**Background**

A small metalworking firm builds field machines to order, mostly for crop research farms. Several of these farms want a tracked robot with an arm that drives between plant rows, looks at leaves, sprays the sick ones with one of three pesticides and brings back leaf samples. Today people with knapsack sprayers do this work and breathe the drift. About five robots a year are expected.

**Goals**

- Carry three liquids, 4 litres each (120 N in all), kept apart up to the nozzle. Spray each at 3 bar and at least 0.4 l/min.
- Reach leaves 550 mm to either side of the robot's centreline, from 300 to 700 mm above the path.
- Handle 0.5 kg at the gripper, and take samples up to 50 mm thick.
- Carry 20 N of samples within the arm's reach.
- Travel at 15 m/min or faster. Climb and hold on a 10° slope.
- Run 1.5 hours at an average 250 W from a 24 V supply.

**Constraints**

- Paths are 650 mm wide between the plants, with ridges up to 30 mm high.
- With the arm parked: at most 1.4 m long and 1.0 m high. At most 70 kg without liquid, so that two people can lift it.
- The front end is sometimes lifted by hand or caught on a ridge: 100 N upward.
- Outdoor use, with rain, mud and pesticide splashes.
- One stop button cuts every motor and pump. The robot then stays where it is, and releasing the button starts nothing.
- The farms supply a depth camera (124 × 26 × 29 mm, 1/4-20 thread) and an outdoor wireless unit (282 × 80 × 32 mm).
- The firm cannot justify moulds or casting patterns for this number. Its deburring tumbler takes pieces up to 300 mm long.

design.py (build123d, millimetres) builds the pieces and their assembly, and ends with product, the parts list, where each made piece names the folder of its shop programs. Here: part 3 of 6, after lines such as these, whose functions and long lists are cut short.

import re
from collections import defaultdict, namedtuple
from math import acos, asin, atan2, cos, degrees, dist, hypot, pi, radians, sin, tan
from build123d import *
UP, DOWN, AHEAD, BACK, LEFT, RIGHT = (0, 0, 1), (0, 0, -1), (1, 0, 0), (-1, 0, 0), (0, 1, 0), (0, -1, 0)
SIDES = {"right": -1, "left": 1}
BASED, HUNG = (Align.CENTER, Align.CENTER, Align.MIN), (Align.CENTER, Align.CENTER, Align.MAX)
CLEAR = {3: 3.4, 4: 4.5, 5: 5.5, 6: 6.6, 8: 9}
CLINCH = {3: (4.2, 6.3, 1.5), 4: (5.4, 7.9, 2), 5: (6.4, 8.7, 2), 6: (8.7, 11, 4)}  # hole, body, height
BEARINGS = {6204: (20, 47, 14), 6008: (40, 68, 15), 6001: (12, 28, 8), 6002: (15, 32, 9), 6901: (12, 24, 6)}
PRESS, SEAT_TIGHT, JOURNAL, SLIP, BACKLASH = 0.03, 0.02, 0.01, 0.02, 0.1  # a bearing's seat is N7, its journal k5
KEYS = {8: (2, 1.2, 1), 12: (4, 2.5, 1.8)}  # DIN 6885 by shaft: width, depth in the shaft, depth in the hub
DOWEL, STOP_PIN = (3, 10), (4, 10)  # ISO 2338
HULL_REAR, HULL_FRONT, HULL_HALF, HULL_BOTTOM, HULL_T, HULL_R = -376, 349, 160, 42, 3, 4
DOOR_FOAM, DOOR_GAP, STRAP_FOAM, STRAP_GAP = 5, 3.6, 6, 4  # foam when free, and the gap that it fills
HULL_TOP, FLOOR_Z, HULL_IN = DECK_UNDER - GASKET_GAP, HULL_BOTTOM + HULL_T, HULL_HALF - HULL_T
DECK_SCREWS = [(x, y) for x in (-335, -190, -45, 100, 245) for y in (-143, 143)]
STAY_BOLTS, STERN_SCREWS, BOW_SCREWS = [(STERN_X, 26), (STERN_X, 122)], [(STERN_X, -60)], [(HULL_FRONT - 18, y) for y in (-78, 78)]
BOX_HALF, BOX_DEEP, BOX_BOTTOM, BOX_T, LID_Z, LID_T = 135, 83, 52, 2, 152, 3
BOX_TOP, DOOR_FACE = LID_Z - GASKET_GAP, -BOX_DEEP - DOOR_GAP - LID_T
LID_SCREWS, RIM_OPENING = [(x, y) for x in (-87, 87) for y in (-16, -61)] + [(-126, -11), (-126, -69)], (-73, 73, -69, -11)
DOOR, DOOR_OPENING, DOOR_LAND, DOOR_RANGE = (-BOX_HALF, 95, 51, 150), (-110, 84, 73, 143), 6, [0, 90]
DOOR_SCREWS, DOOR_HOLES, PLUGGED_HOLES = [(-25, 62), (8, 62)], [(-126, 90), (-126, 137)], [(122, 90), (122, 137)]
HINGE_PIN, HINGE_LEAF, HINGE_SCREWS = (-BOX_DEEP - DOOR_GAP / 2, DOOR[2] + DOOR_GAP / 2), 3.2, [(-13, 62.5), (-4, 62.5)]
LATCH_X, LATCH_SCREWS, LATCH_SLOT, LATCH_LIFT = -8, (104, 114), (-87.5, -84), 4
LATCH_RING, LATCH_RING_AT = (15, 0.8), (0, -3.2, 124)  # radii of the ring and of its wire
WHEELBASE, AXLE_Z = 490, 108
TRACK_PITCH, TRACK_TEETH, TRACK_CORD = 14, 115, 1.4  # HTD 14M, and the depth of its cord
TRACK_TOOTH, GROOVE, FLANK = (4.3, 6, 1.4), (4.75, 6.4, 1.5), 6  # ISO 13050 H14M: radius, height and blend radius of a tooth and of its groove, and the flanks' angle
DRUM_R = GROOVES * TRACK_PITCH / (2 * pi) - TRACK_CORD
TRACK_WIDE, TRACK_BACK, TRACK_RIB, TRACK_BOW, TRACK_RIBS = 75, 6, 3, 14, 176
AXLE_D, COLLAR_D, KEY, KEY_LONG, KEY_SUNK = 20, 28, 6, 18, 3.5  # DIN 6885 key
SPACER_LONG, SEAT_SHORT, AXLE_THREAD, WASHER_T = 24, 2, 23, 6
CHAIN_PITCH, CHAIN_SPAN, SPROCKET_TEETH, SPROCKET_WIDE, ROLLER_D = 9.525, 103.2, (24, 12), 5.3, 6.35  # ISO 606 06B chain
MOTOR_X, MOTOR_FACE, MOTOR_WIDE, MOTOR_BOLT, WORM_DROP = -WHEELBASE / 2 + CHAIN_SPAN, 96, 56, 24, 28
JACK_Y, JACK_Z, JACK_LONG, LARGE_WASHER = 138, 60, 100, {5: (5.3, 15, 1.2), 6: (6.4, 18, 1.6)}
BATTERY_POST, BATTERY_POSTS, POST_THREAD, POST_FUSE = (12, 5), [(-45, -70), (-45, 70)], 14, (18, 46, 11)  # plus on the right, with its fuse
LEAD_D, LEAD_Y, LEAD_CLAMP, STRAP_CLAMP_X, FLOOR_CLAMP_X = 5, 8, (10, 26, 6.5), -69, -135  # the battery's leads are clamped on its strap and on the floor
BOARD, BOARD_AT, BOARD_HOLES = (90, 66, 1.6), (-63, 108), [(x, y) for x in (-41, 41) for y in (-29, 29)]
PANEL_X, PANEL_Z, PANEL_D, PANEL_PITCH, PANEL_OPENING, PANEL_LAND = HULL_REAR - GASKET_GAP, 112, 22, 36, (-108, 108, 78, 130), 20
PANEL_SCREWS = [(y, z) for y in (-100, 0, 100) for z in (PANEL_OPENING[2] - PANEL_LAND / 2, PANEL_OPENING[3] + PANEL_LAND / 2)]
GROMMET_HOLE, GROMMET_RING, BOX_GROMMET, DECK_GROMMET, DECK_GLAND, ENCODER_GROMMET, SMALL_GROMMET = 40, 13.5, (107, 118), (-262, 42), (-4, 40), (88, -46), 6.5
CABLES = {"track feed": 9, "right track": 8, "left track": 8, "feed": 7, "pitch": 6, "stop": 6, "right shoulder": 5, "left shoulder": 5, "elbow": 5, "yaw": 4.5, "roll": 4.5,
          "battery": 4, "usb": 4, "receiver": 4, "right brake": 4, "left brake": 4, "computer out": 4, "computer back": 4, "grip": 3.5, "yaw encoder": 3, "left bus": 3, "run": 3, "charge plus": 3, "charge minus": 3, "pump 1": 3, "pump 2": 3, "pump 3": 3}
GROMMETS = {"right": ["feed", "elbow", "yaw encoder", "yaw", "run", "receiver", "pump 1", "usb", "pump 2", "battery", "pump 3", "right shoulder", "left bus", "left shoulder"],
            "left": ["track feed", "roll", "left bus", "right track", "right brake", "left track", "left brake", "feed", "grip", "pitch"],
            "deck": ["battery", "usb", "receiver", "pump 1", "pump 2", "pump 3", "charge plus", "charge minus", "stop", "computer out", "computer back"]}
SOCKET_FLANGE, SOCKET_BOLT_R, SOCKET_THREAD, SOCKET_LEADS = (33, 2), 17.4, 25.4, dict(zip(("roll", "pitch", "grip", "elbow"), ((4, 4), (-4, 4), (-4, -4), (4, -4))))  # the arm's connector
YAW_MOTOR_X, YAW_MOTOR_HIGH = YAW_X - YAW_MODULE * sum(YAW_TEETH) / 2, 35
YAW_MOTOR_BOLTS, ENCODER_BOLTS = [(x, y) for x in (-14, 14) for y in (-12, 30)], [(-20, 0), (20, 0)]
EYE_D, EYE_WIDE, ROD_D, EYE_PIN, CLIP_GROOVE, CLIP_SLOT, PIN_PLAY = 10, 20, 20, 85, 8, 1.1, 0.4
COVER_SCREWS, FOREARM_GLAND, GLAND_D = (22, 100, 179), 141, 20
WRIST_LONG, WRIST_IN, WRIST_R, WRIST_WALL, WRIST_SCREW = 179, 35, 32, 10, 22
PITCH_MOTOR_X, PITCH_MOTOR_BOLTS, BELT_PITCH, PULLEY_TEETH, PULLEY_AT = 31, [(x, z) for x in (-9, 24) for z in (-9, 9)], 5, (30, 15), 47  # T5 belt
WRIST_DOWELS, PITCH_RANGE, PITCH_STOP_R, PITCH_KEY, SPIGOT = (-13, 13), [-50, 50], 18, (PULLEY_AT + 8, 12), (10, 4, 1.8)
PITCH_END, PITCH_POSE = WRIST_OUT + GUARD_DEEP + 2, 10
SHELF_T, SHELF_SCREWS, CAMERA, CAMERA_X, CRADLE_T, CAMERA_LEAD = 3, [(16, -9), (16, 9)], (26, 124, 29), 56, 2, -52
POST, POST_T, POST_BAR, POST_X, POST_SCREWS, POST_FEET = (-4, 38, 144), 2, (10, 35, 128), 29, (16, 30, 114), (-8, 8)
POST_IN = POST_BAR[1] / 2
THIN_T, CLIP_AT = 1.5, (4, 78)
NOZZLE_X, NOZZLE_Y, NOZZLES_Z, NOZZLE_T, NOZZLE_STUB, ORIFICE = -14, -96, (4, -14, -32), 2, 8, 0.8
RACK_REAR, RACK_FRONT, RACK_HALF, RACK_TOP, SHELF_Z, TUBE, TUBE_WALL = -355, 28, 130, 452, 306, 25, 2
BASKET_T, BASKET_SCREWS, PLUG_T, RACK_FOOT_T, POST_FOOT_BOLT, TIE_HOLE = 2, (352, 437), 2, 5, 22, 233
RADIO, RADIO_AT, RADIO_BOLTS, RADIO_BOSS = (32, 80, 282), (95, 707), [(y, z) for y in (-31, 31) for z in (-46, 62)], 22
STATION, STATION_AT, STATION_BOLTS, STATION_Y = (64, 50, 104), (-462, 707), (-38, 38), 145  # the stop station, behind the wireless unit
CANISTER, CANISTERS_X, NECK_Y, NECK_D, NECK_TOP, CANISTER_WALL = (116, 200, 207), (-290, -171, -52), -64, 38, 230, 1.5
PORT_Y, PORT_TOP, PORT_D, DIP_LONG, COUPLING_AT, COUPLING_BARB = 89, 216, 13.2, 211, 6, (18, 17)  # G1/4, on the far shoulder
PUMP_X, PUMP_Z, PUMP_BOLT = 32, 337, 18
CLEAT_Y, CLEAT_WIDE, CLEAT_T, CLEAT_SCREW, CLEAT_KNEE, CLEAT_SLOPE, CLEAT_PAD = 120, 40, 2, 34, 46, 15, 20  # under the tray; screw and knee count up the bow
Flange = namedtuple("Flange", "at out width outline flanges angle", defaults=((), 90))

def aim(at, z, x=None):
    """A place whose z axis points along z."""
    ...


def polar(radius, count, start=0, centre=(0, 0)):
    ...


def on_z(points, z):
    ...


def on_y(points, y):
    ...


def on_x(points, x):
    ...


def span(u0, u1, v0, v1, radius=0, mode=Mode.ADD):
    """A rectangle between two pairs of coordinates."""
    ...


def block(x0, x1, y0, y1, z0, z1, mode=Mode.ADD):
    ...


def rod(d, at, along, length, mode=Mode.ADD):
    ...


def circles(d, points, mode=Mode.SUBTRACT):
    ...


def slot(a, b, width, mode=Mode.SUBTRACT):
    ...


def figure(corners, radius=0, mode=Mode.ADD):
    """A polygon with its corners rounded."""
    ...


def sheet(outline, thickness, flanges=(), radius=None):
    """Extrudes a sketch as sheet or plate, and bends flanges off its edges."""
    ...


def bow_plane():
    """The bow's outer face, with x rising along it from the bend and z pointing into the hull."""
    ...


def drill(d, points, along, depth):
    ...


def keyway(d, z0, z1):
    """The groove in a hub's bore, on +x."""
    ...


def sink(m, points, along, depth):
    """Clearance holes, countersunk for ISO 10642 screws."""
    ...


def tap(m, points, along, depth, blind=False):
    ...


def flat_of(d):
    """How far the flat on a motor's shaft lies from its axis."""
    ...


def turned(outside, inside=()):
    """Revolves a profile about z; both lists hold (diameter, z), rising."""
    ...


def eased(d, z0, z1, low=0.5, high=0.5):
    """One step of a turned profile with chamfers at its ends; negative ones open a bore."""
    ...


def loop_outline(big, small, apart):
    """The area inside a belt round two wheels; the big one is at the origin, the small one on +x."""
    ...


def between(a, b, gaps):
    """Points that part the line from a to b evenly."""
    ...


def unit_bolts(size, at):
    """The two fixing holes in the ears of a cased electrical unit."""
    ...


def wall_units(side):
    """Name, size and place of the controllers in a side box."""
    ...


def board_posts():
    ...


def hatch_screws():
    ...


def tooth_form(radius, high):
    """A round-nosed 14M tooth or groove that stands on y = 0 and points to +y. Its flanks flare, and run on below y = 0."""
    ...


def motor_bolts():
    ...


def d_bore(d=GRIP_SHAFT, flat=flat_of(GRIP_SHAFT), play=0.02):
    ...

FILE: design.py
def make_camera_shelf():
    with BuildPart() as shelf:
        with BuildSketch() as outline:
            span(POST[0] - 2, CAMERA_X + 15, -POST_IN - 6, POST_IN + 6, 3)
            circles(CLEAR[4], SHELF_SCREWS)
            circles(6.8, [(CAMERA_X, 0)])  # 1/4-20 tripod screw
        sheet(outline, SHELF_T)
        sink(3, [(POST_X, y, 0) for y in POST_FEET], UP, SHELF_T)
    return shelf.part


def make_camera_cradle():
    deep, wide, high = CAMERA
    back = -deep / 2 - 1
    with BuildPart() as cradle:
        with BuildSketch(Plane.XZ):
            span(back, deep / 2 + 2, 0, CRADLE_T)
            span(back - CRADLE_T, back, 0, high + 6)
        extrude(amount=wide / 2 + 2, both=True)
        with BuildSketch():
            circles(6.8, [(0, 0)], Mode.ADD)
            circles(12, [(0, CAMERA_LEAD)], Mode.ADD)
        extrude(amount=CRADLE_T, mode=Mode.SUBTRACT)
    return cradle.part


def make_post_bar():
    with BuildPart() as bar:
        Box(*POST_BAR, align=BASED)
        tap(3, [(0, y, 0) for y in POST_FEET], UP, 8, blind=True)
        for side in (-1, 1):
            tap(3, [(0, side * POST_IN, z) for z in POST_SCREWS], (0, -side, 0), 7, blind=True)
    return bar.part


def make_post_plate():
    """One of two on the bar, which stand behind the camera."""
    rear, front, high = POST
    with BuildPart() as plate:
        with BuildSketch(Plane.XZ.offset(-POST_T / 2)) as outline:
            span(rear, front, 0, high, 1)
            circles(CLEAR[3], [(POST_X, z) for z in POST_SCREWS] + [(rear + 6, POST_SCREWS[0])])
            circles(CLINCH[4][0], [CLIP_AT])
        sheet(outline, POST_T)
    return plate.part


def make_lead_clip():
    with BuildPart() as clip:
        with BuildSketch(Plane.XZ) as outline:
            span(-9, 7, -14, 14, 1.5)
            circles(CLEAR[4], [(0, 0)])
        sheet(outline, THIN_T)
    return clip.part


def make_nozzle_bracket():
    """y = 0 lies on the end of the pitch shaft."""
    bend, bottom, top = 2 * NOZZLE_T, NOZZLES_Z[-1] - 13, 32
    heel, middle, hole = NOZZLE_X + bend, (bottom + top) / 2, d_bore(*SPIGOT[:2], 0.05)
    with BuildSketch() as blade:
        span(bottom - middle, top - middle, 0, 28)
        fillet(blade.vertices().group_by(Axis.Y)[-1], 8)
        circles(10, [(z - middle, -NOZZLE_Y - PITCH_END - bend) for z in NOZZLES_Z])  # G1/8
    with BuildPart() as bracket:
        with BuildSketch(Plane.XZ) as foot:
            span(heel, 11, bottom, top)
            fillet(foot.vertices().group_by(Axis.X)[-1], 8)
            add(hole, mode=Mode.SUBTRACT)
        sheet(foot, NOZZLE_T, [Flange((heel, middle), (-1, 0), top - bottom, blade.sketch)])
    return bracket.part


# Standard parts

def hexagon(across_flats, z0, z1, mode=Mode.ADD):
    with BuildSketch(Plane.XY.offset(z0)) as outline:
        RegularPolygon(across_flats / 2, 6, major_radius=False)
    extrude(outline.sketch, amount=z1 - z0, mode=mode)


def make_screw(standard, d, length):
    """The origin is the face that bears on the work; the shank points to -z."""
    shank = [(0.8 * d, -length), (d, -length + 0.12 * d)]
    if standard == "ISO10642":
        head, top, key = [(d, -0.62 * d), (2.24 * d, 0)], 0, {3: 2, 4: 2.5, 5: 3}[d]
    elif standard == "ISO4762":
        across, top, key = {3: 5.5, 4: 7, 5: 8.5, 6: 10, 8: 13}[d], d, {3: 2.5, 4: 3, 5: 4, 6: 5, 8: 6}[d]
        head = [(d, 0), (across, 0), (across, 0.9 * d), (0.9 * across, d)]
    elif standard == "ISO4026":
        head, top, key = [(d, 0)], 0, d / 2
    elif standard == "TAPPING":
        shank, top, key = [(0.2 * d, -length), (d, 0.8 * d - length)], 2.4, 1.8
        head = [(d, 0), (5.5, 0), (5.5, 1.4), (3.6, top)]
    else:
        across, top, key = {3: 5.7, 4: 7.6, 5: 9.5, 6: 10.5}.get(d, 12), 0.55 * d, 0.6 * d
        head = [(d, 0), (across, 0), (across, 0.08 * d), (0.88 * across, 0.26 * d), (0.68 * across, 0.44 * d), (0.46 * across, top)]
    with BuildPart() as screw:
        turned(shank + head)
        hexagon(key, top - 0.4 * d, top, Mode.SUBTRACT)
    return screw.part


def make_hex_screw(d, length):
    with BuildPart() as screw:
        turned(eased(d, -length, 0, 0.1 * d, 0))
        hexagon(10, 0, 4)
    return screw.part


def make_clinch_nut(m):
    shank, body, high = CLINCH[m]
    with BuildPart() as nut:
        turned([(shank, -0.9), (shank, 0), (body, 0), (body, high)], [(m, -0.9), (m, high)])
    return nut.part


def make_nut(d, across_flats, high, collar=0):
    with BuildPart() as nut:
        hexagon(across_flats, 0, high)
        if collar:
            turned([(across_flats - 1.2, high), (across_flats - 3.6, high + collar)])
        rod(d, (0, 0, 0), UP, high + collar, Mode.SUBTRACT)
    return nut.part


def make_ring(bore, outside, high):
    with BuildPart() as ring:
        turned([(outside, 0), (outside, high)], [(bore, 0), (bore, high)])
    return ring.part


def make_bearing_ring(number, inner):
    bore, outside, wide = BEARINGS[number]
    race = bore + 0.32 * (outside - bore)
    return make_ring(bore, race, wide) if inner else make_ring(race + 0.6, outside, wide)


def make_dowel(d, length):
    with BuildPart() as dowel:
        turned(eased(d, 0, length, d / 10, d / 10))
    return dowel.part


def make_clevis_pin(grip):
    """With a groove for an E-clip; z = 0 under the head."""
    d, groove = EYE_D - SLIP, -grip - PIN_PLAY
    with BuildPart() as pin:
        turned([*eased(d, groove - 3.5, groove - CLIP_SLOT, high=0), (CLIP_GROOVE, groove - CLIP_SLOT), (CLIP_GROOVE, groove), (d, groove), (d, 0), *eased(14, 0, 3, 0, 0.8)])
    return pin.part


def make_clip(groove, outside, thick, mouth):
    with BuildPart() as clip:
        with BuildSketch():
            Circle(outside / 2)
            Circle(groove / 2, mode=Mode.SUBTRACT)
            span(0, outside, -mouth / 2, mouth / 2, mode=Mode.SUBTRACT)
        extrude(amount=thick)
    return clip.part


def make_key(wide, long):
    with BuildPart() as key:
        with BuildSketch(Plane.YZ):
            SlotOverall(long, wide, 90)
        extrude(amount=wide)
    return key.part


def grommet_holes(name):
    """Where each cable passes a grommet, from its middle."""
    cables = GROMMETS[name]
    return {cable: at for cable, at in zip(cables, [(0, 0), *polar(GROMMET_RING, len(cables) - 1, 45)])}


def make_grommet(name, wall):
    """z = 0 is one face of the wall."""
    hole, leads = (GROMMET_HOLE, grommet_holes(name)) if name in GROMMETS else (SMALL_GROMMET, {name: (0, 0)})
    with BuildPart() as grommet:
        lip = min(6, hole / 4)
        turned([(hole + lip - 2, -2), (hole + lip, 0), (hole, 0), (hole, wall), (hole + lip, wall), (hole + lip - 2, wall + 2)])
        for cable, at in leads.items():
            rod(CABLES[cable], (*at, -2), UP, wall + 4, Mode.SUBTRACT)
    return grommet.part


def make_blanking_plug():
    with BuildPart() as plug:
        turned([(3, -BOX_T - 2), (5.4, -BOX_T), (4, -BOX_T), (4, 0), (7, 0), (6, 1)])
    return plug.part


def make_gland():
    with BuildPart() as gland:
        turned([(GLAND_D, -9), (GLAND_D, 0), (28, 0), (28, 2), (GLAND_D, 2), (GLAND_D, 12), (24, 12), (24, 26), (22, 29), (17, 31)], [(13, -9), (13, 31)])
        hexagon(24, 2, 7)
        hexagon(24.5, 12, 24)
        rod(13, (0, 0, 0), UP, 31, Mode.SUBTRACT)
    return gland.part


def make_tube_plug():
    with BuildPart() as plug:
        with BuildSketch():
            RectangleRounded(TUBE, TUBE, 1)
        extrude(amount=PLUG_T)
        Box(TUBE - 2 * TUBE_WALL, TUBE - 2 * TUBE_WALL, 8, align=HUNG)
        Box(TUBE - 8, TUBE - 8, 8, align=HUNG, mode=Mode.SUBTRACT)
    return plug.part


def make_mast_plug():
    with BuildPart() as plug:
        stem, rib = TUBE - 2 * TUBE_WALL - 2, TUBE - 2 * TUBE_WALL + 0.8
        ribs = [point for z in (-11, -7, -3) for point in ((stem, z), (rib, z + 0.5), (rib, z + 1), (stem, z + 1))]
        turned([*ribs, (stem, 0), *eased(TUBE, 0, 1.5, 0, 0.8)], [(stem - 2.4, -11), (stem - 2.4, 0), (0, 0), (0, 1.5)])
    return plug.part


def make_latch():
    """The base of a toggle latch; y = 0 is the door's face."""
    with BuildPart() as latch:
        block(-7, 7, -1.5, 0, LATCH_SCREWS[0] - 6, 146)
        block(-7.5, 7.5, -8, -1.5, 120, 142)
        rod(3, (-9, -3.2, 126), AHEAD, 18)
        block(-6.1, 6.1, -7.1, -5.4, 122, 142, Mode.SUBTRACT)
        with Locations(aim(LATCH_RING_AT, LEFT)):
            Torus(LATCH_RING[0], LATCH_RING[1] + 0.2, mode=Mode.SUBTRACT)
        drill(CLEAR[3], [(0, 0, z) for z in LATCH_SCREWS], RIGHT, 1.5)
    return latch.part


def make_latch_ring():
    with BuildPart() as ring:
        Torus(*LATCH_RING)
    return ring.part


def make_latch_hook():
    """The toggle lifts it out of the lid's slot, and locks it down past centre. Its links are not drawn"""
    top, nose = LID_Z + LID_T, LATCH_SLOT[0] - DOOR_FACE
    with BuildPart() as hook:
        with BuildSketch(Plane.YZ):
            span(-7, -5.5, 122, top + 1.5)
            span(-7, nose + 1.5, top, top + 1.5)
            figure([(nose, top), (nose, top - 2), (nose + 0.8, top - LID_T), (nose + 1.5, top - LID_T), (nose + 1.5, top)])
        extrude(amount=6, both=True)
    return hook.part


def hinge_leaf(y0):
    """The section of a leaf of the door's hinge, with its knuckle."""
    with BuildSketch(Plane.YZ) as section:
        span(y0, y0 + HINGE_LEAF, HINGE_PIN[1], DOOR_OPENING[2] - DOOR_LAND - 0.5)
        circles(DOOR_GAP - 0.2, [HINGE_PIN], Mode.ADD)
    return section.sketch


def make_hinge_leaf():
    """The fixed leaf of a flush hinge. Its lip, under the box's edge, stops the open door."""
    (y, z), (x0, x1), section = HINGE_PIN, (HINGE_SCREWS[0][0] - 5, HINGE_SCREWS[1][0] + 5), hinge_leaf(-BOX_DEEP - HINGE_LEAF)
    with BuildPart() as leaf:
        extrude(Pos(x0, 0, 0) * section, amount=x1 - x0, dir=AHEAD)
        with BuildSketch(Plane.YZ.offset(x0)):
            span(y, -BOX_DEEP, z - DOOR_GAP / 2 + 0.2, z)
            span(-BOX_DEEP, 3 - BOX_DEEP, z - 5, z + 2)
            circles(4 * BOX_T + 0.2, [(2 * BOX_T - BOX_DEEP, BOX_BOTTOM + 2 * BOX_T)])
        extrude(amount=x1 - x0)
        rod(2.05, (x0, y, z), AHEAD, x1 - x0, Mode.SUBTRACT)
        sink(3, on_y(HINGE_SCREWS, -BOX_DEEP - HINGE_LEAF), LEFT, HINGE_LEAF)
    return leaf.part


def make_hinge_wings():
    """The two moving wings on their pin."""
    (rear, _), (front, _), section = *DOOR_SCREWS, hinge_leaf(DOOR_FACE + LID_T)
    with BuildPart() as wings:
        for x in (rear, front):
            extrude(Pos(x, 0, 0) * section, amount=6.8, both=True)
        rod(2, (rear, *HINGE_PIN), AHEAD, front - rear)
        tap(4, on_y(DOOR_SCREWS, DOOR_FACE + LID_T), LEFT, HINGE_LEAF)
    return wings.part


# Belts, chains and their wheels

def track_outline(radius):
    """A closed line round both wheels, with the slack top run bowed up."""
    half, rise = WHEELBASE / 2, (WHEELBASE**2 / 4 - TRACK_BOW**2) / (2 * TRACK_BOW)
    lean = atan2(half, rise)
    x, y = half + radius * sin(lean), radius * cos(lean)
    return Wire([Edge.make_line((-half, -radius), (half, -radius)), Edge.make_three_point_arc((half, -radius), (half + radius, 0), (x, y)),
                 Edge.make_three_point_arc((x, y), (0, radius + TRACK_BOW), (-x, y)), Edge.make_three_point_arc((-x, y), (-half - radius, 0), (-half, -radius))])


def track_tooth():
    """A tooth with the fillets at its root, which end just inside the belt's body."""
    radius, high, blend = TRACK_TOOTH
    form, sunk = tooth_form(radius, high), -0.03
    with BuildSketch() as tooth:
        add(form)
        span(0.5 - TRACK_PITCH / 2, TRACK_PITCH / 2 - 0.5, -2, sunk)
        fillet(tooth.vertices().filter_by(lambda v: abs(v.Y - sunk) < 0.01 and abs(v.X) < radius + 1), blend)
    return tooth.sketch


def make_track():
    """A stock 14M belt with a ribbed backing. Its teeth are evenly spaced on the cord, from the middle of the lower run."""
    inside, cord, back = (track_outline(DRUM_R + out) for out in (0, TRACK_CORD, TRACK_BACK))
    along = lambda wire, t: Location(wire @ t, degrees(atan2((wire % t).Y, (wire % t).X)))
    first, tooth = WHEELBASE / 2 / cord.length + 0.5 / TRACK_TEETH, track_tooth()
    teeth = [along(cord, (first + k / TRACK_TEETH) % 1) * Pos(0, TRACK_CORD) for k in range(TRACK_TEETH)]
    with BuildPart() as track:
        with BuildSketch():
            add(Face(back))
            add(Face(inside), mode=Mode.SUBTRACT)
            with Locations(*teeth):
                add(tooth)
            with Locations(*[along(back, k / TRACK_RIBS) for k in range(TRACK_RIBS)]):
                figure([(-3.2, 1), (-1.8, -TRACK_RIB), (1.8, -TRACK_RIB), (3.2, 1)])
        extrude(amount=TRACK_WIDE)
    return track.part


def sprocket_radius(teeth):
    return CHAIN_PITCH / 2 / sin(pi / teeth)

def sprocket_disc(teeth):
    r = sprocket_radius(teeth)
    with BuildSketch() as disc:
        Circle(r + 3.4)
        with PolarLocations(r, teeth):
            Circle(ROLLER_D / 2 + 0.1, mode=Mode.SUBTRACT)
            figure([(-1.2, -3), (5, -5.6), (5, 5.6), (-1.2, 3)], mode=Mode.SUBTRACT)
    return disc.sketch


def make_axle_sprocket():
    disc = sprocket_disc(SPROCKET_TEETH[0])
    with BuildPart() as sprocket:
        extrude(disc, amount=SPROCKET_WIDE)
        turned([(38, 0), (38, SPACER_LONG - 2), (28, SPACER_LONG - 2), (28, SPACER_LONG)])
        rod(AXLE_D, (0, 0, 0), UP, SPACER_LONG, Mode.SUBTRACT)
        block(0, AXLE_D / 2 + KEY - KEY_SUNK + 0.3, -KEY / 2, KEY / 2, 0, SPACER_LONG, Mode.SUBTRACT)
    return sprocket.part


def make_motor_sprocket():
    disc = sprocket_disc(SPROCKET_TEETH[1])
    with BuildPart() as sprocket:
        extrude(disc, amount=SPROCKET_WIDE)
        Cylinder(13, 12, align=HUNG)
        rod(12, (0, 0, -12), UP, 20, Mode.SUBTRACT)
        keyway(12, -12, SPROCKET_WIDE)
        tap(5, [(13, 0, -7.5)], BACK, 6)
    return sprocket.part


def make_chain():
    """Forty links round the axle's sprocket, at the origin, and the motor's."""
    big, small = map(sprocket_radius, SPROCKET_TEETH)
    rear, front = polar(big, SPROCKET_TEETH[0], 75)[:15], polar(small, SPROCKET_TEETH[1], -90, (CHAIN_SPAN, 0))[:7]
    rollers = rear + between(rear[-1], front[0], 10) + front + between(front[-1], rear[0], 10)
    with BuildPart() as chain:
        with BuildSketch(Plane.XY.offset(-3), Plane.XY.offset(SPROCKET_WIDE + 0.3)):
            with Locations(*[Location(a, degrees(atan2(b[1] - a[1], b[0] - a[0]))) for a, b in zip(rollers, rollers[1:] + rollers[:1])]):
                figure([(-2.5, -4), (2, -4), (CHAIN_PITCH / 2, -3), (CHAIN_PITCH - 2, -4), (CHAIN_PITCH + 1, -3.5), (CHAIN_PITCH + 1, 3.5), (CHAIN_PITCH - 2, 4), (CHAIN_PITCH / 2, 3), (2, 4), (-2.5, 4)])
        extrude(amount=2.7)
        with Locations(*on_z(rollers, -1)):
            Cylinder(ROLLER_D / 2 - 0.3, SPROCKET_WIDE + 2, align=BASED)
    return chain.part


def pulley_radius(teeth):
    return teeth * BELT_PITCH / 2 / pi - 0.42


def make_pulley(teeth, bore, key_turn=None):
    r = pulley_radius(teeth)
    with BuildPart() as pulley:
        with BuildSketch():
            Circle(r)
            circles(2.6, polar(r, teeth))
        extrude(amount=13)
        with Locations((0, 0, 0), (0, 0, 12)):
            Cylinder(r + 2.5, 1, align=BASED)
        Cylinder(bore / 2 + 5, 20, align=BASED)
        rod(bore, (0, 0, 0), UP, 20, Mode.SUBTRACT)
        if key_turn is not None:
            with Locations(Rot(0, 0, key_turn)):
                keyway(bore, 0, 20)
        tap(3, [(0, bore / 2 + 5, 16.5)], RIGHT, 6)
    return pulley.part


def make_wrist_belt():
    """The big pulley's axis is the origin, the small one's lies on +x."""
    (big, small), apart = map(pulley_radius, PULLEY_TEETH), WRIST_LONG - PITCH_MOTOR_X
    outside, inside = loop_outline(big + 1.1, small + 1.1, apart), loop_outline(big, small, apart)
    lean = asin((big - small) / apart)
    teeth = [p for p in polar(big, PULLEY_TEETH[0]) if p[0] < 0] + [p for p in polar(small, PULLEY_TEETH[1], 0, (apart, 0)) if p[0] > apart]
    for s in (-1, 1):
        teeth += between(*[(x + r * sin(lean), s * r * cos(lean)) for x, r in ((0, big), (apart, small))], 30)[1:-1]
    with BuildPart() as belt:
        with BuildSketch():
            add(outside)
            add(inside, mode=Mode.SUBTRACT)
            circles(2, teeth, Mode.ADD)
        extrude(amount=10)
    return belt.part


# Motors and actuators: the origin lies on the output's axis, in the mounting face

def make_motor_shaft(d, z0, z1, flat=0, key=0, stub=0):
    with BuildPart() as shaft:
        turned(eased(d, z0, z1, 0.3, 0.3))
        if flat:
            block(flat_of(d), d, -d, d, z1 - flat, z1, Mode.SUBTRACT)
        if key:  # DIN 6885, sold with the motor
            wide, sunk, _ = KEYS[d]
            block(0, d / 2 + wide - sunk, -wide / 2, wide / 2, z1 - 2 - key, z1 - 2)
        if stub:
            rod(6, (0, 0, z0), DOWN, stub)
    return shaft.part


def track_motor_holes():
    return [((x, y, z - AXLE_Z), (x, y - y / abs(y) * 12, z - AXLE_Z)) for x, z in motor_bolts() for y in (-MOTOR_WIDE / 2, MOTOR_WIDE / 2)]


def make_track_motor():
    """Both faces of the gearbox are alike; the origin lies between them."""
    with BuildPart() as motor:
        with BuildSketch(Plane.XZ):
            RectangleRounded(74, 74, 14)
            span(-37, 37, -WORM_DROP - 18, 0, 8)
        extrude(amount=MOTOR_WIDE / 2, both=True)
        with Locations(aim((-37, 0, -WORM_DROP), BACK)):
            Cylinder(22, 10, align=BASED)
        rod(60, (-45, 0, -WORM_DROP), BACK, 100)
        rod(52, (-145, 0, -WORM_DROP), BACK, 30)  # brake
        rod(40, (-175, 0, -WORM_DROP), BACK, 16)  # encoder
        rod(12.1, (0, -MOTOR_WIDE / 2, 0), LEFT, MOTOR_WIDE, Mode.SUBTRACT)
        for mouth, end in track_motor_holes():
            rod(6, mouth, (0, end[1] - mouth[1], 0), 12, Mode.SUBTRACT)
    return motor.part


def make_yaw_motor():
    """Hangs by its back under the deck."""
    with BuildPart() as motor:
        with BuildSketch():
            span(-20, 20, -18, 40, 4)
        extrude(amount=-YAW_MOTOR_HIGH)
        rod(31, (3, 40, -YAW_MOTOR_HIGH / 2), LEFT, 57)
        rod(8.1, (0, 0, 0), DOWN, YAW_MOTOR_HIGH, Mode.SUBTRACT)
        tap(4, on_z(YAW_MOTOR_BOLTS, 0), DOWN, 9)
    return motor.part


def make_yaw_encoder():
    with BuildPart() as encoder:
        turned([(48, 0), (48, 2), (32, 2), (32, 6), (30, 7), (18, 7), (18, 12), (8, 12)], [(6.2, 0), (6.2, 12)])
        block(-4, 4, -24, -13, 2, 8)  # socket
        drill(CLEAR[3], on_z(ENCODER_BOLTS, 2), DOWN, 2)
    return encoder.part


def make_round_motor(d, gearbox, length, pilot, shaft, bolts):
    with BuildPart() as motor:
        turned([(d - 6, -length), (d - 6, 10 - length), (d - 1, 10 - length), (d - 1, -gearbox), (d, -gearbox), (d, 0), (pilot, 0), (pilot, 2)])
        block(-7, 7, -3, 3, -length - 5, -length)  # keyed socket with the lead's plug in it
        rod(shaft + 0.1, (0, 0, 2), DOWN, 14, Mode.SUBTRACT)
        tap(3, on_z(bolts, 0), DOWN, 6)
    return motor.part


def make_pitch_motor():
    with BuildPart() as motor:
        with BuildSketch():
            span(-15, 31, -16, 16, 3)
        extrude(amount=-26)
        rod(24.4, (31, 3, -13), AHEAD, 31)
        rod(22, (62, 3, -13), AHEAD, 11)
        block(64, 71, -4, 10, -29, -20)  # keyed socket with the lead's plug in it
        rod(6.1, (0, 0, 0), DOWN, 20, Mode.SUBTRACT)
        tap(3, on_z(PITCH_MOTOR_BOLTS, 0), DOWN, 6)
    return motor.part


def make_actuator(closed, motor_top, plug=False):
    """The rear eye is the origin, the rod runs along z and the motor stands on +x."""
    box_bottom, box_top, motor_x, tube_top = 22, 62, 41, closed - 17
    with BuildPart() as case:
        with BuildSketch(Plane.XZ):
            slot((0, 0), (0, box_bottom), 20, Mode.ADD)
            circles(EYE_D + 0.05, [(0, 0)])
        extrude(amount=EYE_WIDE / 2, both=True)
        with BuildSketch(Plane.XY.offset(box_bottom)):
            span(-17, motor_x, -20, 20, 9)
            slot((20, 0), (motor_x, 0), 40, Mode.ADD)
        gearbox = extrude(amount=box_top - box_bottom, mode=Mode.PRIVATE)
        add(gearbox.chamfer(2, None, gearbox.edges().group_by(Axis.Z)[0]))
        with BuildSketch(Plane.XY.offset(box_top)):
            RectangleRounded(33, 36, 7)
        extrude(amount=5)
        with BuildSketch(Plane.XY.offset(box_top)):
            RectangleRounded(28, 31, 5)
            circles(2.4, [(x, y) for x in (-6, 6) for y in (-15.5, 15.5)] + [(-14, 0)])
        extrude(amount=tube_top - box_top)
        with BuildSketch(Plane.XY.offset(box_top)):
            circles(38, [(motor_x, 0)], Mode.ADD)
            span(0, 2 * motor_x, -17.5, 17.5, mode=Mode.INTERSECT)
        extrude(amount=motor_top - box_top)
        rod(15, (motor_x, 0, motor_top), UP, 3)
        if plug:
            rod(15, (16, -21, 47), LEFT, 42)
        rod(ROD_D + 0.1, (0, 0, box_top), UP, tube_top - box_top, Mode.SUBTRACT)
    return case.part


def make_actuator_rod(closed):
    """Its eye is the origin."""
    with BuildPart() as piece:
        turned(eased(ROD_D, 66 - closed, 11, 1, 2))
        rod(EYE_D + 0.05, (0, -ROD_D, 0), LEFT, 2 * ROD_D, Mode.SUBTRACT)
    return piece.part


# Electrical units

def make_cased_unit(size, fins=False):
    """A case with two fixing ears, and a row of screw terminals along its +x edge."""
    long, wide, high = size
    with BuildPart() as unit:
        with BuildSketch():
            RectangleRounded(min(long, 24), wide + 20, 3)
            circles(CLEAR[3], unit_bolts(size, (0, 0)))
        extrude(amount=2)
        Box(long, wide, high, align=BASED)
        block(long / 2 - 9, long / 2, -wide / 2, wide / 2, high - 6, high, Mode.SUBTRACT)
        with Locations((long / 2 - 4.5, 0, high - 6)):
            with GridLocations(0, 8, 1, int(wide // 8)):
                Cylinder(2.5, 2, align=BASED)
        if fins:
            with Locations((-6, 0, high)):
                with GridLocations(0, 6, 1, int(wide // 6) - 1):
                    Box(long - 12, 3, 9, align=HUNG, mode=Mode.SUBTRACT)
    return unit.part


def make_panel_part(kind):
    """A 22 mm panel unit; z = 0 is the panel's outer face."""
    front = {"fuse": [(28, 0), (28, 3), (22, 3), (22, 18), (20, 20)], "switch": [(30, 0), (30, 5), (24, 7)], "socket": [(28, 0), (28, 9), (24, 11)]}[kind]
    with BuildPart() as part:
        turned([(19, -36), (19, -14), (PANEL_D, -14), (PANEL_D, 0), *front])
        if kind == "switch":
            block(-16, 16, -3, 3, 6, 20)
    return part.part


def make_stop_station():
    """A box with the stop button's mushroom above and the start button below; y = 0 is its back."""
    wide, deep, high = STATION
    with BuildPart() as station:
        with BuildSketch(Plane.XZ):
            RectangleRounded(wide, high, 6)
        extrude(amount=-deep)
        fillet(station.edges().group_by(Axis.Y)[-1], 3)
        for d, z, start, long in ((29, 22, 0, 6), (20, 22, 6, 8), (40, 22, 14, 11), (29, -26, 0, 7), (22, -26, 7, 2)):
            rod(d, (0, deep + start, z), LEFT, long)
        rod(19, (0, deep / 2, -high / 2), DOWN, 18)  # gland
        tap(4, [(0, 0, z) for z in STATION_BOLTS], LEFT, 9)
    return station.part


def make_arm_socket():
    """z = 0 lies under its flange."""
    wide, thick = SOCKET_FLANGE
    with BuildPart() as socket:
        with BuildSketch():
            RectangleRounded(wide, wide, 3)
            circles(3.2, polar(SOCKET_BOLT_R, 4, 45))
        extrude(amount=thick)
        turned([(22, -9), (22, thick), *eased(SOCKET_THREAD, thick, 13, 0, 0.8)])
    return socket.part


def make_arm_plug():
    with BuildPart() as plug:
        turned([*eased(29, 6, 19), (24, 19), (24, 24), (20, 26)])
        rod(SOCKET_THREAD, (0, 0, 6), UP, 7, Mode.SUBTRACT)
    return plug.part


def make_battery(size, radius, posts=(), thread=0):
    with BuildPart() as battery:
        Box(*size, align=BASED)
        fillet(battery.edges().filter_by(Axis.Z) + battery.edges().group_by(Axis.Z)[-1], radius)
        for x, y in posts:
            rod(BATTERY_POST[0], (x, y, size[2]), UP, BATTERY_POST[1])
        if thread:
            tap(6, on_z(posts, size[2] + BATTERY_POST[1]), DOWN, thread)
    return battery.part


def make_post_fuse():
    """Its tongue is bolted on the battery's post, whose top is the origin; the lead leaves its far end. Its snap-on cover is not drawn"""
    (wide, long, high), (post_d, post_high) = POST_FUSE, BATTERY_POST
    with BuildPart() as fuse:
        with BuildSketch(Plane.XY.offset(-post_high)):
            span(-wide / 2, wide / 2, post_d / 2 + 2, long, 2)
        extrude(amount=high)
        with BuildSketch():
            slot((0, 0), (0, post_d), post_d, Mode.ADD)
            circles(CLEAR[6], [(0, 0)])
        extrude(amount=THIN_T)
    return fuse.part


def make_lead_clamp():
    """A saddle over both of the battery's leads, which run along x."""
    with BuildPart() as clamp:
        with BuildSketch(Plane.YZ):
            span(-LEAD_CLAMP[1] / 2, LEAD_CLAMP[1] / 2, 0, LEAD_CLAMP[2], 1)
            for s in (-1, 1):
                slot((s * LEAD_Y, 0), (s * LEAD_Y, LEAD_D / 2), LEAD_D)
        extrude(amount=LEAD_CLAMP[0] / 2, both=True)
        drill(CLEAR[3], [(0, 0, 0)], UP, LEAD_CLAMP[2])
    return clamp.part


def make_computer():
    """Carrier board, module, finned sink and fan."""
    with BuildPart() as computer:
        block(-40, 40, -50, 50, 0, 4)
        block(-36, 10, -40, 32, 4, 9)
        block(-33, 7, -34, 26, 9, 27)
        with Locations((-13, -4, 27)):
            with GridLocations(4, 0, 9, 1):
                Box(2, 60, 14, align=HUNG, mode=Mode.SUBTRACT)
        with BuildSketch(Plane.XY.offset(27)):
            span(-33, 7, -24, 16, 3)
        extrude(amount=10)
        with BuildSketch(Plane.XY.offset(37)):
            circles(37, [(-13, -4)], Mode.ADD)
            circles(22, [(-13, -4)])
        extrude(amount=-7, mode=Mode.SUBTRACT)
        for y0, y1, high in ((-46, -37, 14), (-30, -12, 10), (-6, 8, 19), (11, 25, 19), (29, 45, 17)):
            block(22, 40, y0, y1, 4, high)
        block(-30, 20, -49, -44, 4, 12)
    return computer.part


def make_radio():
    """The outdoor wireless unit; x = 0 is the face of its bosses."""
    thick, wide, high = RADIO
    with BuildPart() as radio:
        block(-RADIO_BOSS - thick, -RADIO_BOSS, -wide / 2, wide / 2, -high / 2, high / 2)
        fillet(radio.edges(), 6)
        for z in (-96, -76, -46, -10, 30, 62):
            block(-RADIO_BOSS, -8, -24, 24, z - 1.5, z + 1.5)
        block(-RADIO_BOSS, -4, -8, 8, -96, 62)
        for y, z in RADIO_BOLTS:
            rod(11, (0, y, z), BACK, RADIO_BOSS)
        tap(4, on_x(RADIO_BOLTS, 0), BACK, 10)
    return radio.part


def make_whip():
    with BuildPart() as whip:
        turned([(4, 0), (4, 16), (2, 17), (2, 58)])
    return whip.part


def make_camera():
    """z = 0 is its underside; it looks along +x."""
    deep, wide, high = CAMERA
    with BuildPart() as camera:
        with BuildSketch(Plane.YZ):
            with Locations((0, high / 2)):
                RectangleRounded(wide, high, 13)
        extrude(amount=deep / 2, both=True)
        fillet(camera.edges().group_by(Axis.X)[0], 6)
        for y, d in ((-47, 9), (-12, 8), (20, 9), (47, 9)):
            rod(d, (deep / 2, y, high / 2), BACK, 1.5, Mode.SUBTRACT)
        with Locations((1, 0, high)):  # vents and the sync port
            with GridLocations(0, 11, 1, 9):
                Box(1.5, 8, 1, align=HUNG, mode=Mode.SUBTRACT)
        block(-7, -3, -10, 4, high - 2, high, Mode.SUBTRACT)
        rod(6.35, (0, 0, 0), UP, 7, Mode.SUBTRACT)
    return camera.part


# Spray parts

def canister_body(inset):
    thick, wide, high = CANISTER
    with BuildPart() as body:
        for z, shrink in ((inset, 5), (inset + 5, 0)):
            with BuildSketch(Plane.XY.offset(z)):
                RectangleRounded(thick - 2 * (inset + shrink), wide - 2 * (inset + shrink), 39 - inset - shrink)
        loft()
        extrude(body.faces().sort_by(Axis.Z)[-1], amount=high - 5 - 2 * inset)
        fillet(body.edges().group_by(Axis.Z)[-1], 38 - inset)
    return body.part


def make_canister():
    skin, room, high = canister_body(0), canister_body(CANISTER_WALL), CANISTER[2]
    with BuildPart() as canister:
        with BuildSketch(Plane.XZ):
            figure([(-49, high - 16), (49, high - 16), (13, 259), (-13, 259)], 4)
        extrude(amount=100, both=True)
        with BuildSketch(Plane.YZ):
            figure([(-40, high - 20), (86, high - 20), (70, 259), (-30, 259)], 7)
            span(-16, 56, high, 243, 8, Mode.SUBTRACT)
        extrude(amount=60, both=True, mode=Mode.INTERSECT)
        add(skin)
        rod(NECK_D + 8, (0, NECK_Y, high - 16), UP, 18)
        rod(NECK_D, (0, NECK_Y, high), UP, NECK_TOP - high)
        rod(PORT_D + 6, (0, PORT_Y, PORT_TOP), DOWN, 40)
        add(room, mode=Mode.SUBTRACT)
        rod(NECK_D - 6, (0, NECK_Y, high - 20), UP, 60, Mode.SUBTRACT)
        rod(PORT_D, (0, PORT_Y, PORT_TOP), DOWN, 45, Mode.SUBTRACT)
    return canister.part


def make_canister_cap():
    with BuildPart() as cap:
        turned([(NECK_D + 9, -20), (NECK_D + 8, 0), (NECK_D + 4, 2.5)], [(NECK_D, -20), (NECK_D, 0), (1.5, 0), (1.5, 2.5)])
    return cap.part


def make_strainer():
    """A dip tube whose strainer ends 3.5 above the canister's floor, with the nipple of a coupling on top."""
    with BuildPart() as strainer:
        turned([(8, -DIP_LONG), (8, 20 - DIP_LONG), (6, 20 - DIP_LONG), (6, -9), (PORT_D, -9), (PORT_D, 0), *eased(17, 0, COUPLING_AT, 0, 1), (7.2, COUPLING_AT), (7.2, COUPLING_AT + 2), *eased(8, COUPLING_AT + 2, COUPLING_AT + 10, 0, 1)],
               [(4, -DIP_LONG), (4, COUPLING_AT + 10)])
    return strainer.part


def make_hose_coupling():
    """The hose's half, which latches on the nipple; its barb points to +y. Both halves shut when they part."""
    reach, high = COUPLING_BARB
    with BuildPart() as coupling:
        turned([(10.4, 0), (10.4, 10), *eased(13, 10, high + 5, 0, 1)])
        rod(5, (0, 0, high), LEFT, reach)
        rod(7.3, (0, 0, 0), UP, 2, Mode.SUBTRACT)
        rod(8, (0, 0, 2), UP, 8, Mode.SUBTRACT)
        rod(4, (0, 0, 10), UP, high - 8, Mode.SUBTRACT)
        rod(3, (0, 0, high), LEFT, reach, Mode.SUBTRACT)
    return coupling.part


def make_pump():
    """Motor up, head down; y = 0 is its foot, and both ports point to -y."""
    with BuildPart() as pump:
        block(-PUMP_BOLT - 5, PUMP_BOLT + 5, -2, 0, -7, 7)
        block(-8, 8, -8, 0, -7, 7)
        rod(30, (0, -18, -34), UP, 28)
        rod(27, (0, -18, -6), UP, 28)
        rod(8, (0, -18, 22), UP, 4)
        for s in (-1, 1):
            block(s * 9 - 0.5, s * 9 + 0.5, -20, -16, 22, 28)
            rod(6, (s * 7, -26, -27), RIGHT, 14)
            rod(9, (s * 7, -34, -27), RIGHT, 6)
            rod(3, (s * 7, -18, -27), RIGHT, 22, Mode.SUBTRACT)
        rod(3, (-7, -19.5, -27), AHEAD, 14, Mode.SUBTRACT)
        drill(CLEAR[3], [(s * PUMP_BOLT, 0, 0) for s in (-1, 1)], RIGHT, 2)
    return pump.part


def make_nozzle_body():
    """A push-in fitting for 6 mm hose, with an anti-drip valve and a G1/8 stub."""
    with BuildPart() as body:
        turned([(14, -20), (14, -18), (10, -18), (10, -16), (13, -16), (13, 0), (9.7, 0), (9.7, NOZZLE_STUB)], [(6.1, -20), (6.1, -6), (3, -6), (3, NOZZLE_STUB)])
    return body.part


def make_nozzle_tip():
    """Screwed down on the bracket, it squeezes a flat seal against the holder's stub."""
    with BuildPart() as tip:
        turned([(13, 0), (13, 9), (9, 14)], [(9.7, 0), (9.7, NOZZLE_STUB), (4, NOZZLE_STUB), (ORIFICE, 12), (ORIFICE, 14)])
    return tip.part


if __name__ == "__main__":
    places, bodies, joins, hardware = defaultdict(list), defaultdict(list), [], {}
    SCREWS = {"ISO4762": "Cap screw", "ISO7380": "Button screw", "ISO10642": "Sunk screw", "ISO4026": "Set screw", "ISO4017": "Hex screw", "TAPPING": "Tapping screw"}
    minus = lambda v: tuple(-c for c in v)
    point = lambda frame, p=(0, 0, 0): [round(c, 3) for c in (frame * Pos(*p)).position]
    heading = lambda frame, v: [round(c, 6) for c in (frame * Pos(*v)).position - frame.position]

    class Group:
        """Pieces that are put together in order, placed in one frame."""

        def __init__(self, name, body, frame=Location()):
            self.name, self.body, self.frame, self.steps = name, body, frame, []

        def within(self, frame, body=None):
            """The same list of steps, seen from another frame."""
            other = Group(self.name, body or self.body, frame)
            other.steps = self.steps
            return other

        def copy(self, piece, place, body=None):
            places[piece].append(self.frame * (place if isinstance(place, Location) else Pos(*place)))
            bodies[body or self.body].append(name := f"{piece}-{len(places[piece])}")
            return name

        def step(self, names, way=UP, travel=40, **how):
            self.steps.append({"put": names, **(how or {"from": heading(self.frame, way), "travel": travel})})

        def put(self, piece, place=(0, 0, 0), way=UP, travel=40, body=None, join=None, to=(), **how):
            names = [self.copy(piece, at, body) for at in (place if isinstance(place, list) else [place])]
            self.step(names, way, travel, **how)
            joins.extend([name, other, join] for name in names for other in ([to] if isinstance(to, str) else to))
            return names if isinstance(place, list) else names[0]

        def unit(self, fixed, moving, way, travel):
            self.step(names := [self.copy(*fixed), self.copy(*moving)], way, travel)
            return names

        def take(self, group, way=UP, travel=40, **how):
            self.steps.append({"group": group.name, "steps": group.steps})
            self.step(["@" + group.name], way, travel, **how)

        def screws(self, size, points, along, body=None, **how):
            standard, label = size.split()
            hardware[name := f"{SCREWS[standard]} {label}"] = size
            return self.put(name, [aim(at, minus(along)) for at in points], minus(along), float(label.split("x")[1]) + 1, body, **how)

        def clinch(self, m, points, out, into, *way_in):
            hardware[name := f"Clinch nut M{m}"] = f"CLINCH M{m}"
            how = {"path": [heading(self.frame, move) for move in ([3 * c for c in out], *way_in)]} if way_in else {}
            self.put(name, [aim(at, out) for at in points], out, 3, join="press", to=into, **how)

        def pins(self, kind, size, points, out, proud, into):
            """Pressed in until they stand so far out of a face."""
            hardware[name := "{} {}x{}".format(kind, *size)] = "ISO2338 {}x{}".format(*size)
            return self.put(name, [aim(at, out) * Pos(0, 0, proud - size[1]) for at in points], out, size[1] - proud + 1, join="press", to=into)

        def dowels(self, points, half, into):
            """In both ends of a cross piece, to locate the side plates."""
            for side in (-1, 1):
                self.pins("Dowel", DOWEL, on_y(points, side * half), (0, side, 0), DOWEL[1] / 2, into)

        def bearing(self, number, at, along, housing, turning, way, travel=20):
            """The outer ring is pressed into its housing, or floats if none is named; the inner one belongs to the turning body."""
            outer, inner = self.unit((f"Outer ring of {number} bearing", aim(at, along)), (f"Inner ring of {number} bearing", aim(at, along), turning), way, travel)
            joins.extend([[outer, housing, "press"]] * bool(housing))
            return inner

    # Every machine screw without a locking nut is set with medium thread locker, which is not listed as a join
    robot = Group("robot", "hull")
    hinges, couples, drives, loops, stops = [], [], [], [], []

    def hinge(name, on, moves, frame, at, axis, limits=None, kind="hinge", **more):
        hinges.append({"name": name, "type": kind, "on": on, "moves": moves, "at": point(frame, at), "axis": heading(frame, axis), **({"range": limits} if limits else {}), **more})

    tub = robot.put("Hull tub")
    rear_wall = robot.put("Rear wall", (HULL_REAR, 0, 0), BACK, join="weld", to=tub)
    front_wall = robot.put("Front wall", Pos(HULL_FRONT, 0, 0) * Rot(0, 0, 180), AHEAD, join="weld", to=tub)
    boxes = {side: robot.within(Rot(0, 0, 90 + 90 * side) * Pos(0, -HULL_HALF, 0)) for side in (-1, 1)}
    side_boxes = {side: box.put("Side box", way=RIGHT, join="weld", to=tub) for side, box in boxes.items()}
    for side, box in boxes.items():
        rim = Group(f"rim {side + 2}", "hull", box.frame)
        rim.clinch(4, on_z(LID_SCREWS, BOX_TOP - BOX_T), DOWN, plate := rim.put("Box rim", (0, 0, BOX_TOP)))
        box.take(rim)
        joins += [[plate, other, "weld"] for other in (side_boxes[side], tub)]
        robot.clinch(6, [(HULL_REAR + HULL_T, side * JACK_Y, JACK_Z)], AHEAD, rear_wall, (35, 0, 0), (0, -30 * side, 0), (0, 0, 130))
    robot.clinch(5, on_x(PANEL_SCREWS, HULL_REAR + HULL_T), AHEAD, rear_wall, (40, 0, 0), (0, 0, 110))
    for side in (-1, 1):
        robot.clinch(5, [(x, y, HULL_TOP - HULL_T) for x, y in DECK_SCREWS if side * y > 0], DOWN, tub, (0, -30 * side, 0), (0, 0, 30))
        robot.clinch(5, [(x, y, FLOOR_Z) for x, y in hatch_screws() if side * y > 0], UP, tub, (0, -30 * side, 0), (0, 0, 130))
    for m, screws in ((6, STAY_BOLTS), (5, STERN_SCREWS)):
        robot.clinch(m, on_z(screws, HULL_TOP - HULL_T), DOWN, rear_wall, (35, 0, 0), (0, -10, 0), (0, 0, 30))
    bow = robot.within(bow_plane().location)
    bow.clinch(6, [(CLEAT_SCREW, s * CLEAT_Y, HULL_T) for s in (-1, 1)], UP, tub, (0, 0, 150))
    robot.clinch(5, on_z(BOW_SCREWS, HULL_TOP - HULL_T), DOWN, front_wall, (-35, 0, 0), (0, 0, 30))
    boxes[-1].put("Standoff", [aim(at, RIGHT) for at in on_y(board_posts(), HULL_T)], LEFT, 10, join="press", to=tub)
    on_wall = lambda side, x, z, out=0: (x, side * (HULL_HALF + out), z)
    grommet_frames = {hand: aim(on_wall(side, *BOX_GROMMET, -HULL_T * (side < 0)), RIGHT) for hand, side in SIDES.items()}
    for hand, side in SIDES.items():
        box = boxes[side]
        box.clinch(3, on_y(HINGE_SCREWS, BOX_T - BOX_DEEP), LEFT, side_boxes[side], (0, 25, 0), (0, 0, 110))
        box.put("Blanking plug", [aim(at, RIGHT) for at in on_y(PLUGGED_HOLES, -BOX_DEEP)], RIGHT, 6, join="snap", to=side_boxes[side])
        robot.put(f"{hand.title()} grommet", grommet_frames[hand], (0, -side, 0), 10, join="snap", to=tub)
        for name, size, at in wall_units(side):
            robot.put(name, aim(on_wall(side, *at), (0, side, 0)), path=[[0, 26 * side, 0], [-at[0], 0, 0], [0, 0, 90]])
            robot.screws("ISO7380 M3x5", [on_wall(side, *bolt, 2) for bolt in unit_bolts(size, at)], (0, -side, 0))
        if side < 0:
            box.put("Controller board", aim((BOARD_AT[0], HULL_T - 8, BOARD_AT[1]), RIGHT), RIGHT, 100)
            box.screws("ISO7380 M3x6", on_y(board_posts(), HULL_T - 8 - BOARD[2]), LEFT)
        box.put("Lid gasket", (0, 0, BOX_TOP))
        box.put("Limiter", on_z(LID_SCREWS, BOX_TOP), UP, 5)
        box_lid = box.put("Box lid", (0, 0, LID_Z))
        box.screws("ISO10642 M4x10", on_z(LID_SCREWS, LID_Z + LID_T), DOWN)
        box.put("Door gasket", (0, -BOX_DEEP, 0), RIGHT, 10, join="glue", to=side_boxes[side])  # self-adhesive
        door, latch_at = Group(f"{hand} door", f"{hand} door", box.frame), (LATCH_X, DOOR_FACE, 0)
        leaf, _ = box.unit(("Hinge leaf", (0, 0, 0)), ("Hinge wings", (0, 0, 0), door.body), RIGHT, 15)
        box.screws("ISO10642 M3x8", on_y(HINGE_SCREWS, -BOX_DEEP - HINGE_LEAF), LEFT)
        door.clinch(3, [(LATCH_X, DOOR_FACE + LID_T, z) for z in LATCH_SCREWS], LEFT, flap := door.put("Box door"))
        box.take(door, RIGHT)
        box.screws("ISO7380 M4x6", on_y(DOOR_SCREWS, DOOR_FACE), LEFT, door.body)
        base, hook = box.copy("Latch", latch_at, door.body), box.copy("Latch hook", latch_at, f"{hand} latch")
        box.step([base, hook], path=[[0, 0, LATCH_LIFT], [0, 30 * side, 0]])
        box.screws("ISO7380 M3x6", [(LATCH_X, DOOR_FACE - 1.5, z) for z in LATCH_SCREWS], LEFT, door.body)
        box.put("Latch ring", Pos(*latch_at) * aim(LATCH_RING_AT, LEFT), body=door.body, join="linked", to=base, in_place="opened")
        hinge(f"{hand} door", "hull", door.body, box.frame, (LATCH_X, *HINGE_PIN), AHEAD, DOOR_RANGE, after={f"{hand} latch": LATCH_LIFT}, holds_by=[hook, box_lid])
        hinge(f"{hand} latch", door.body, f"{hand} latch", box.frame, (LATCH_X, DOOR_FACE - 6, 132), UP, [0, LATCH_LIFT], "slide", holds_by=[hook, base])
        stops.append({"joint": f"{hand} door", "at": DOOR_RANGE[1], "between": [flap, leaf]})

    # Four like axle units; the rear ones are driven by chain
    rolling = []
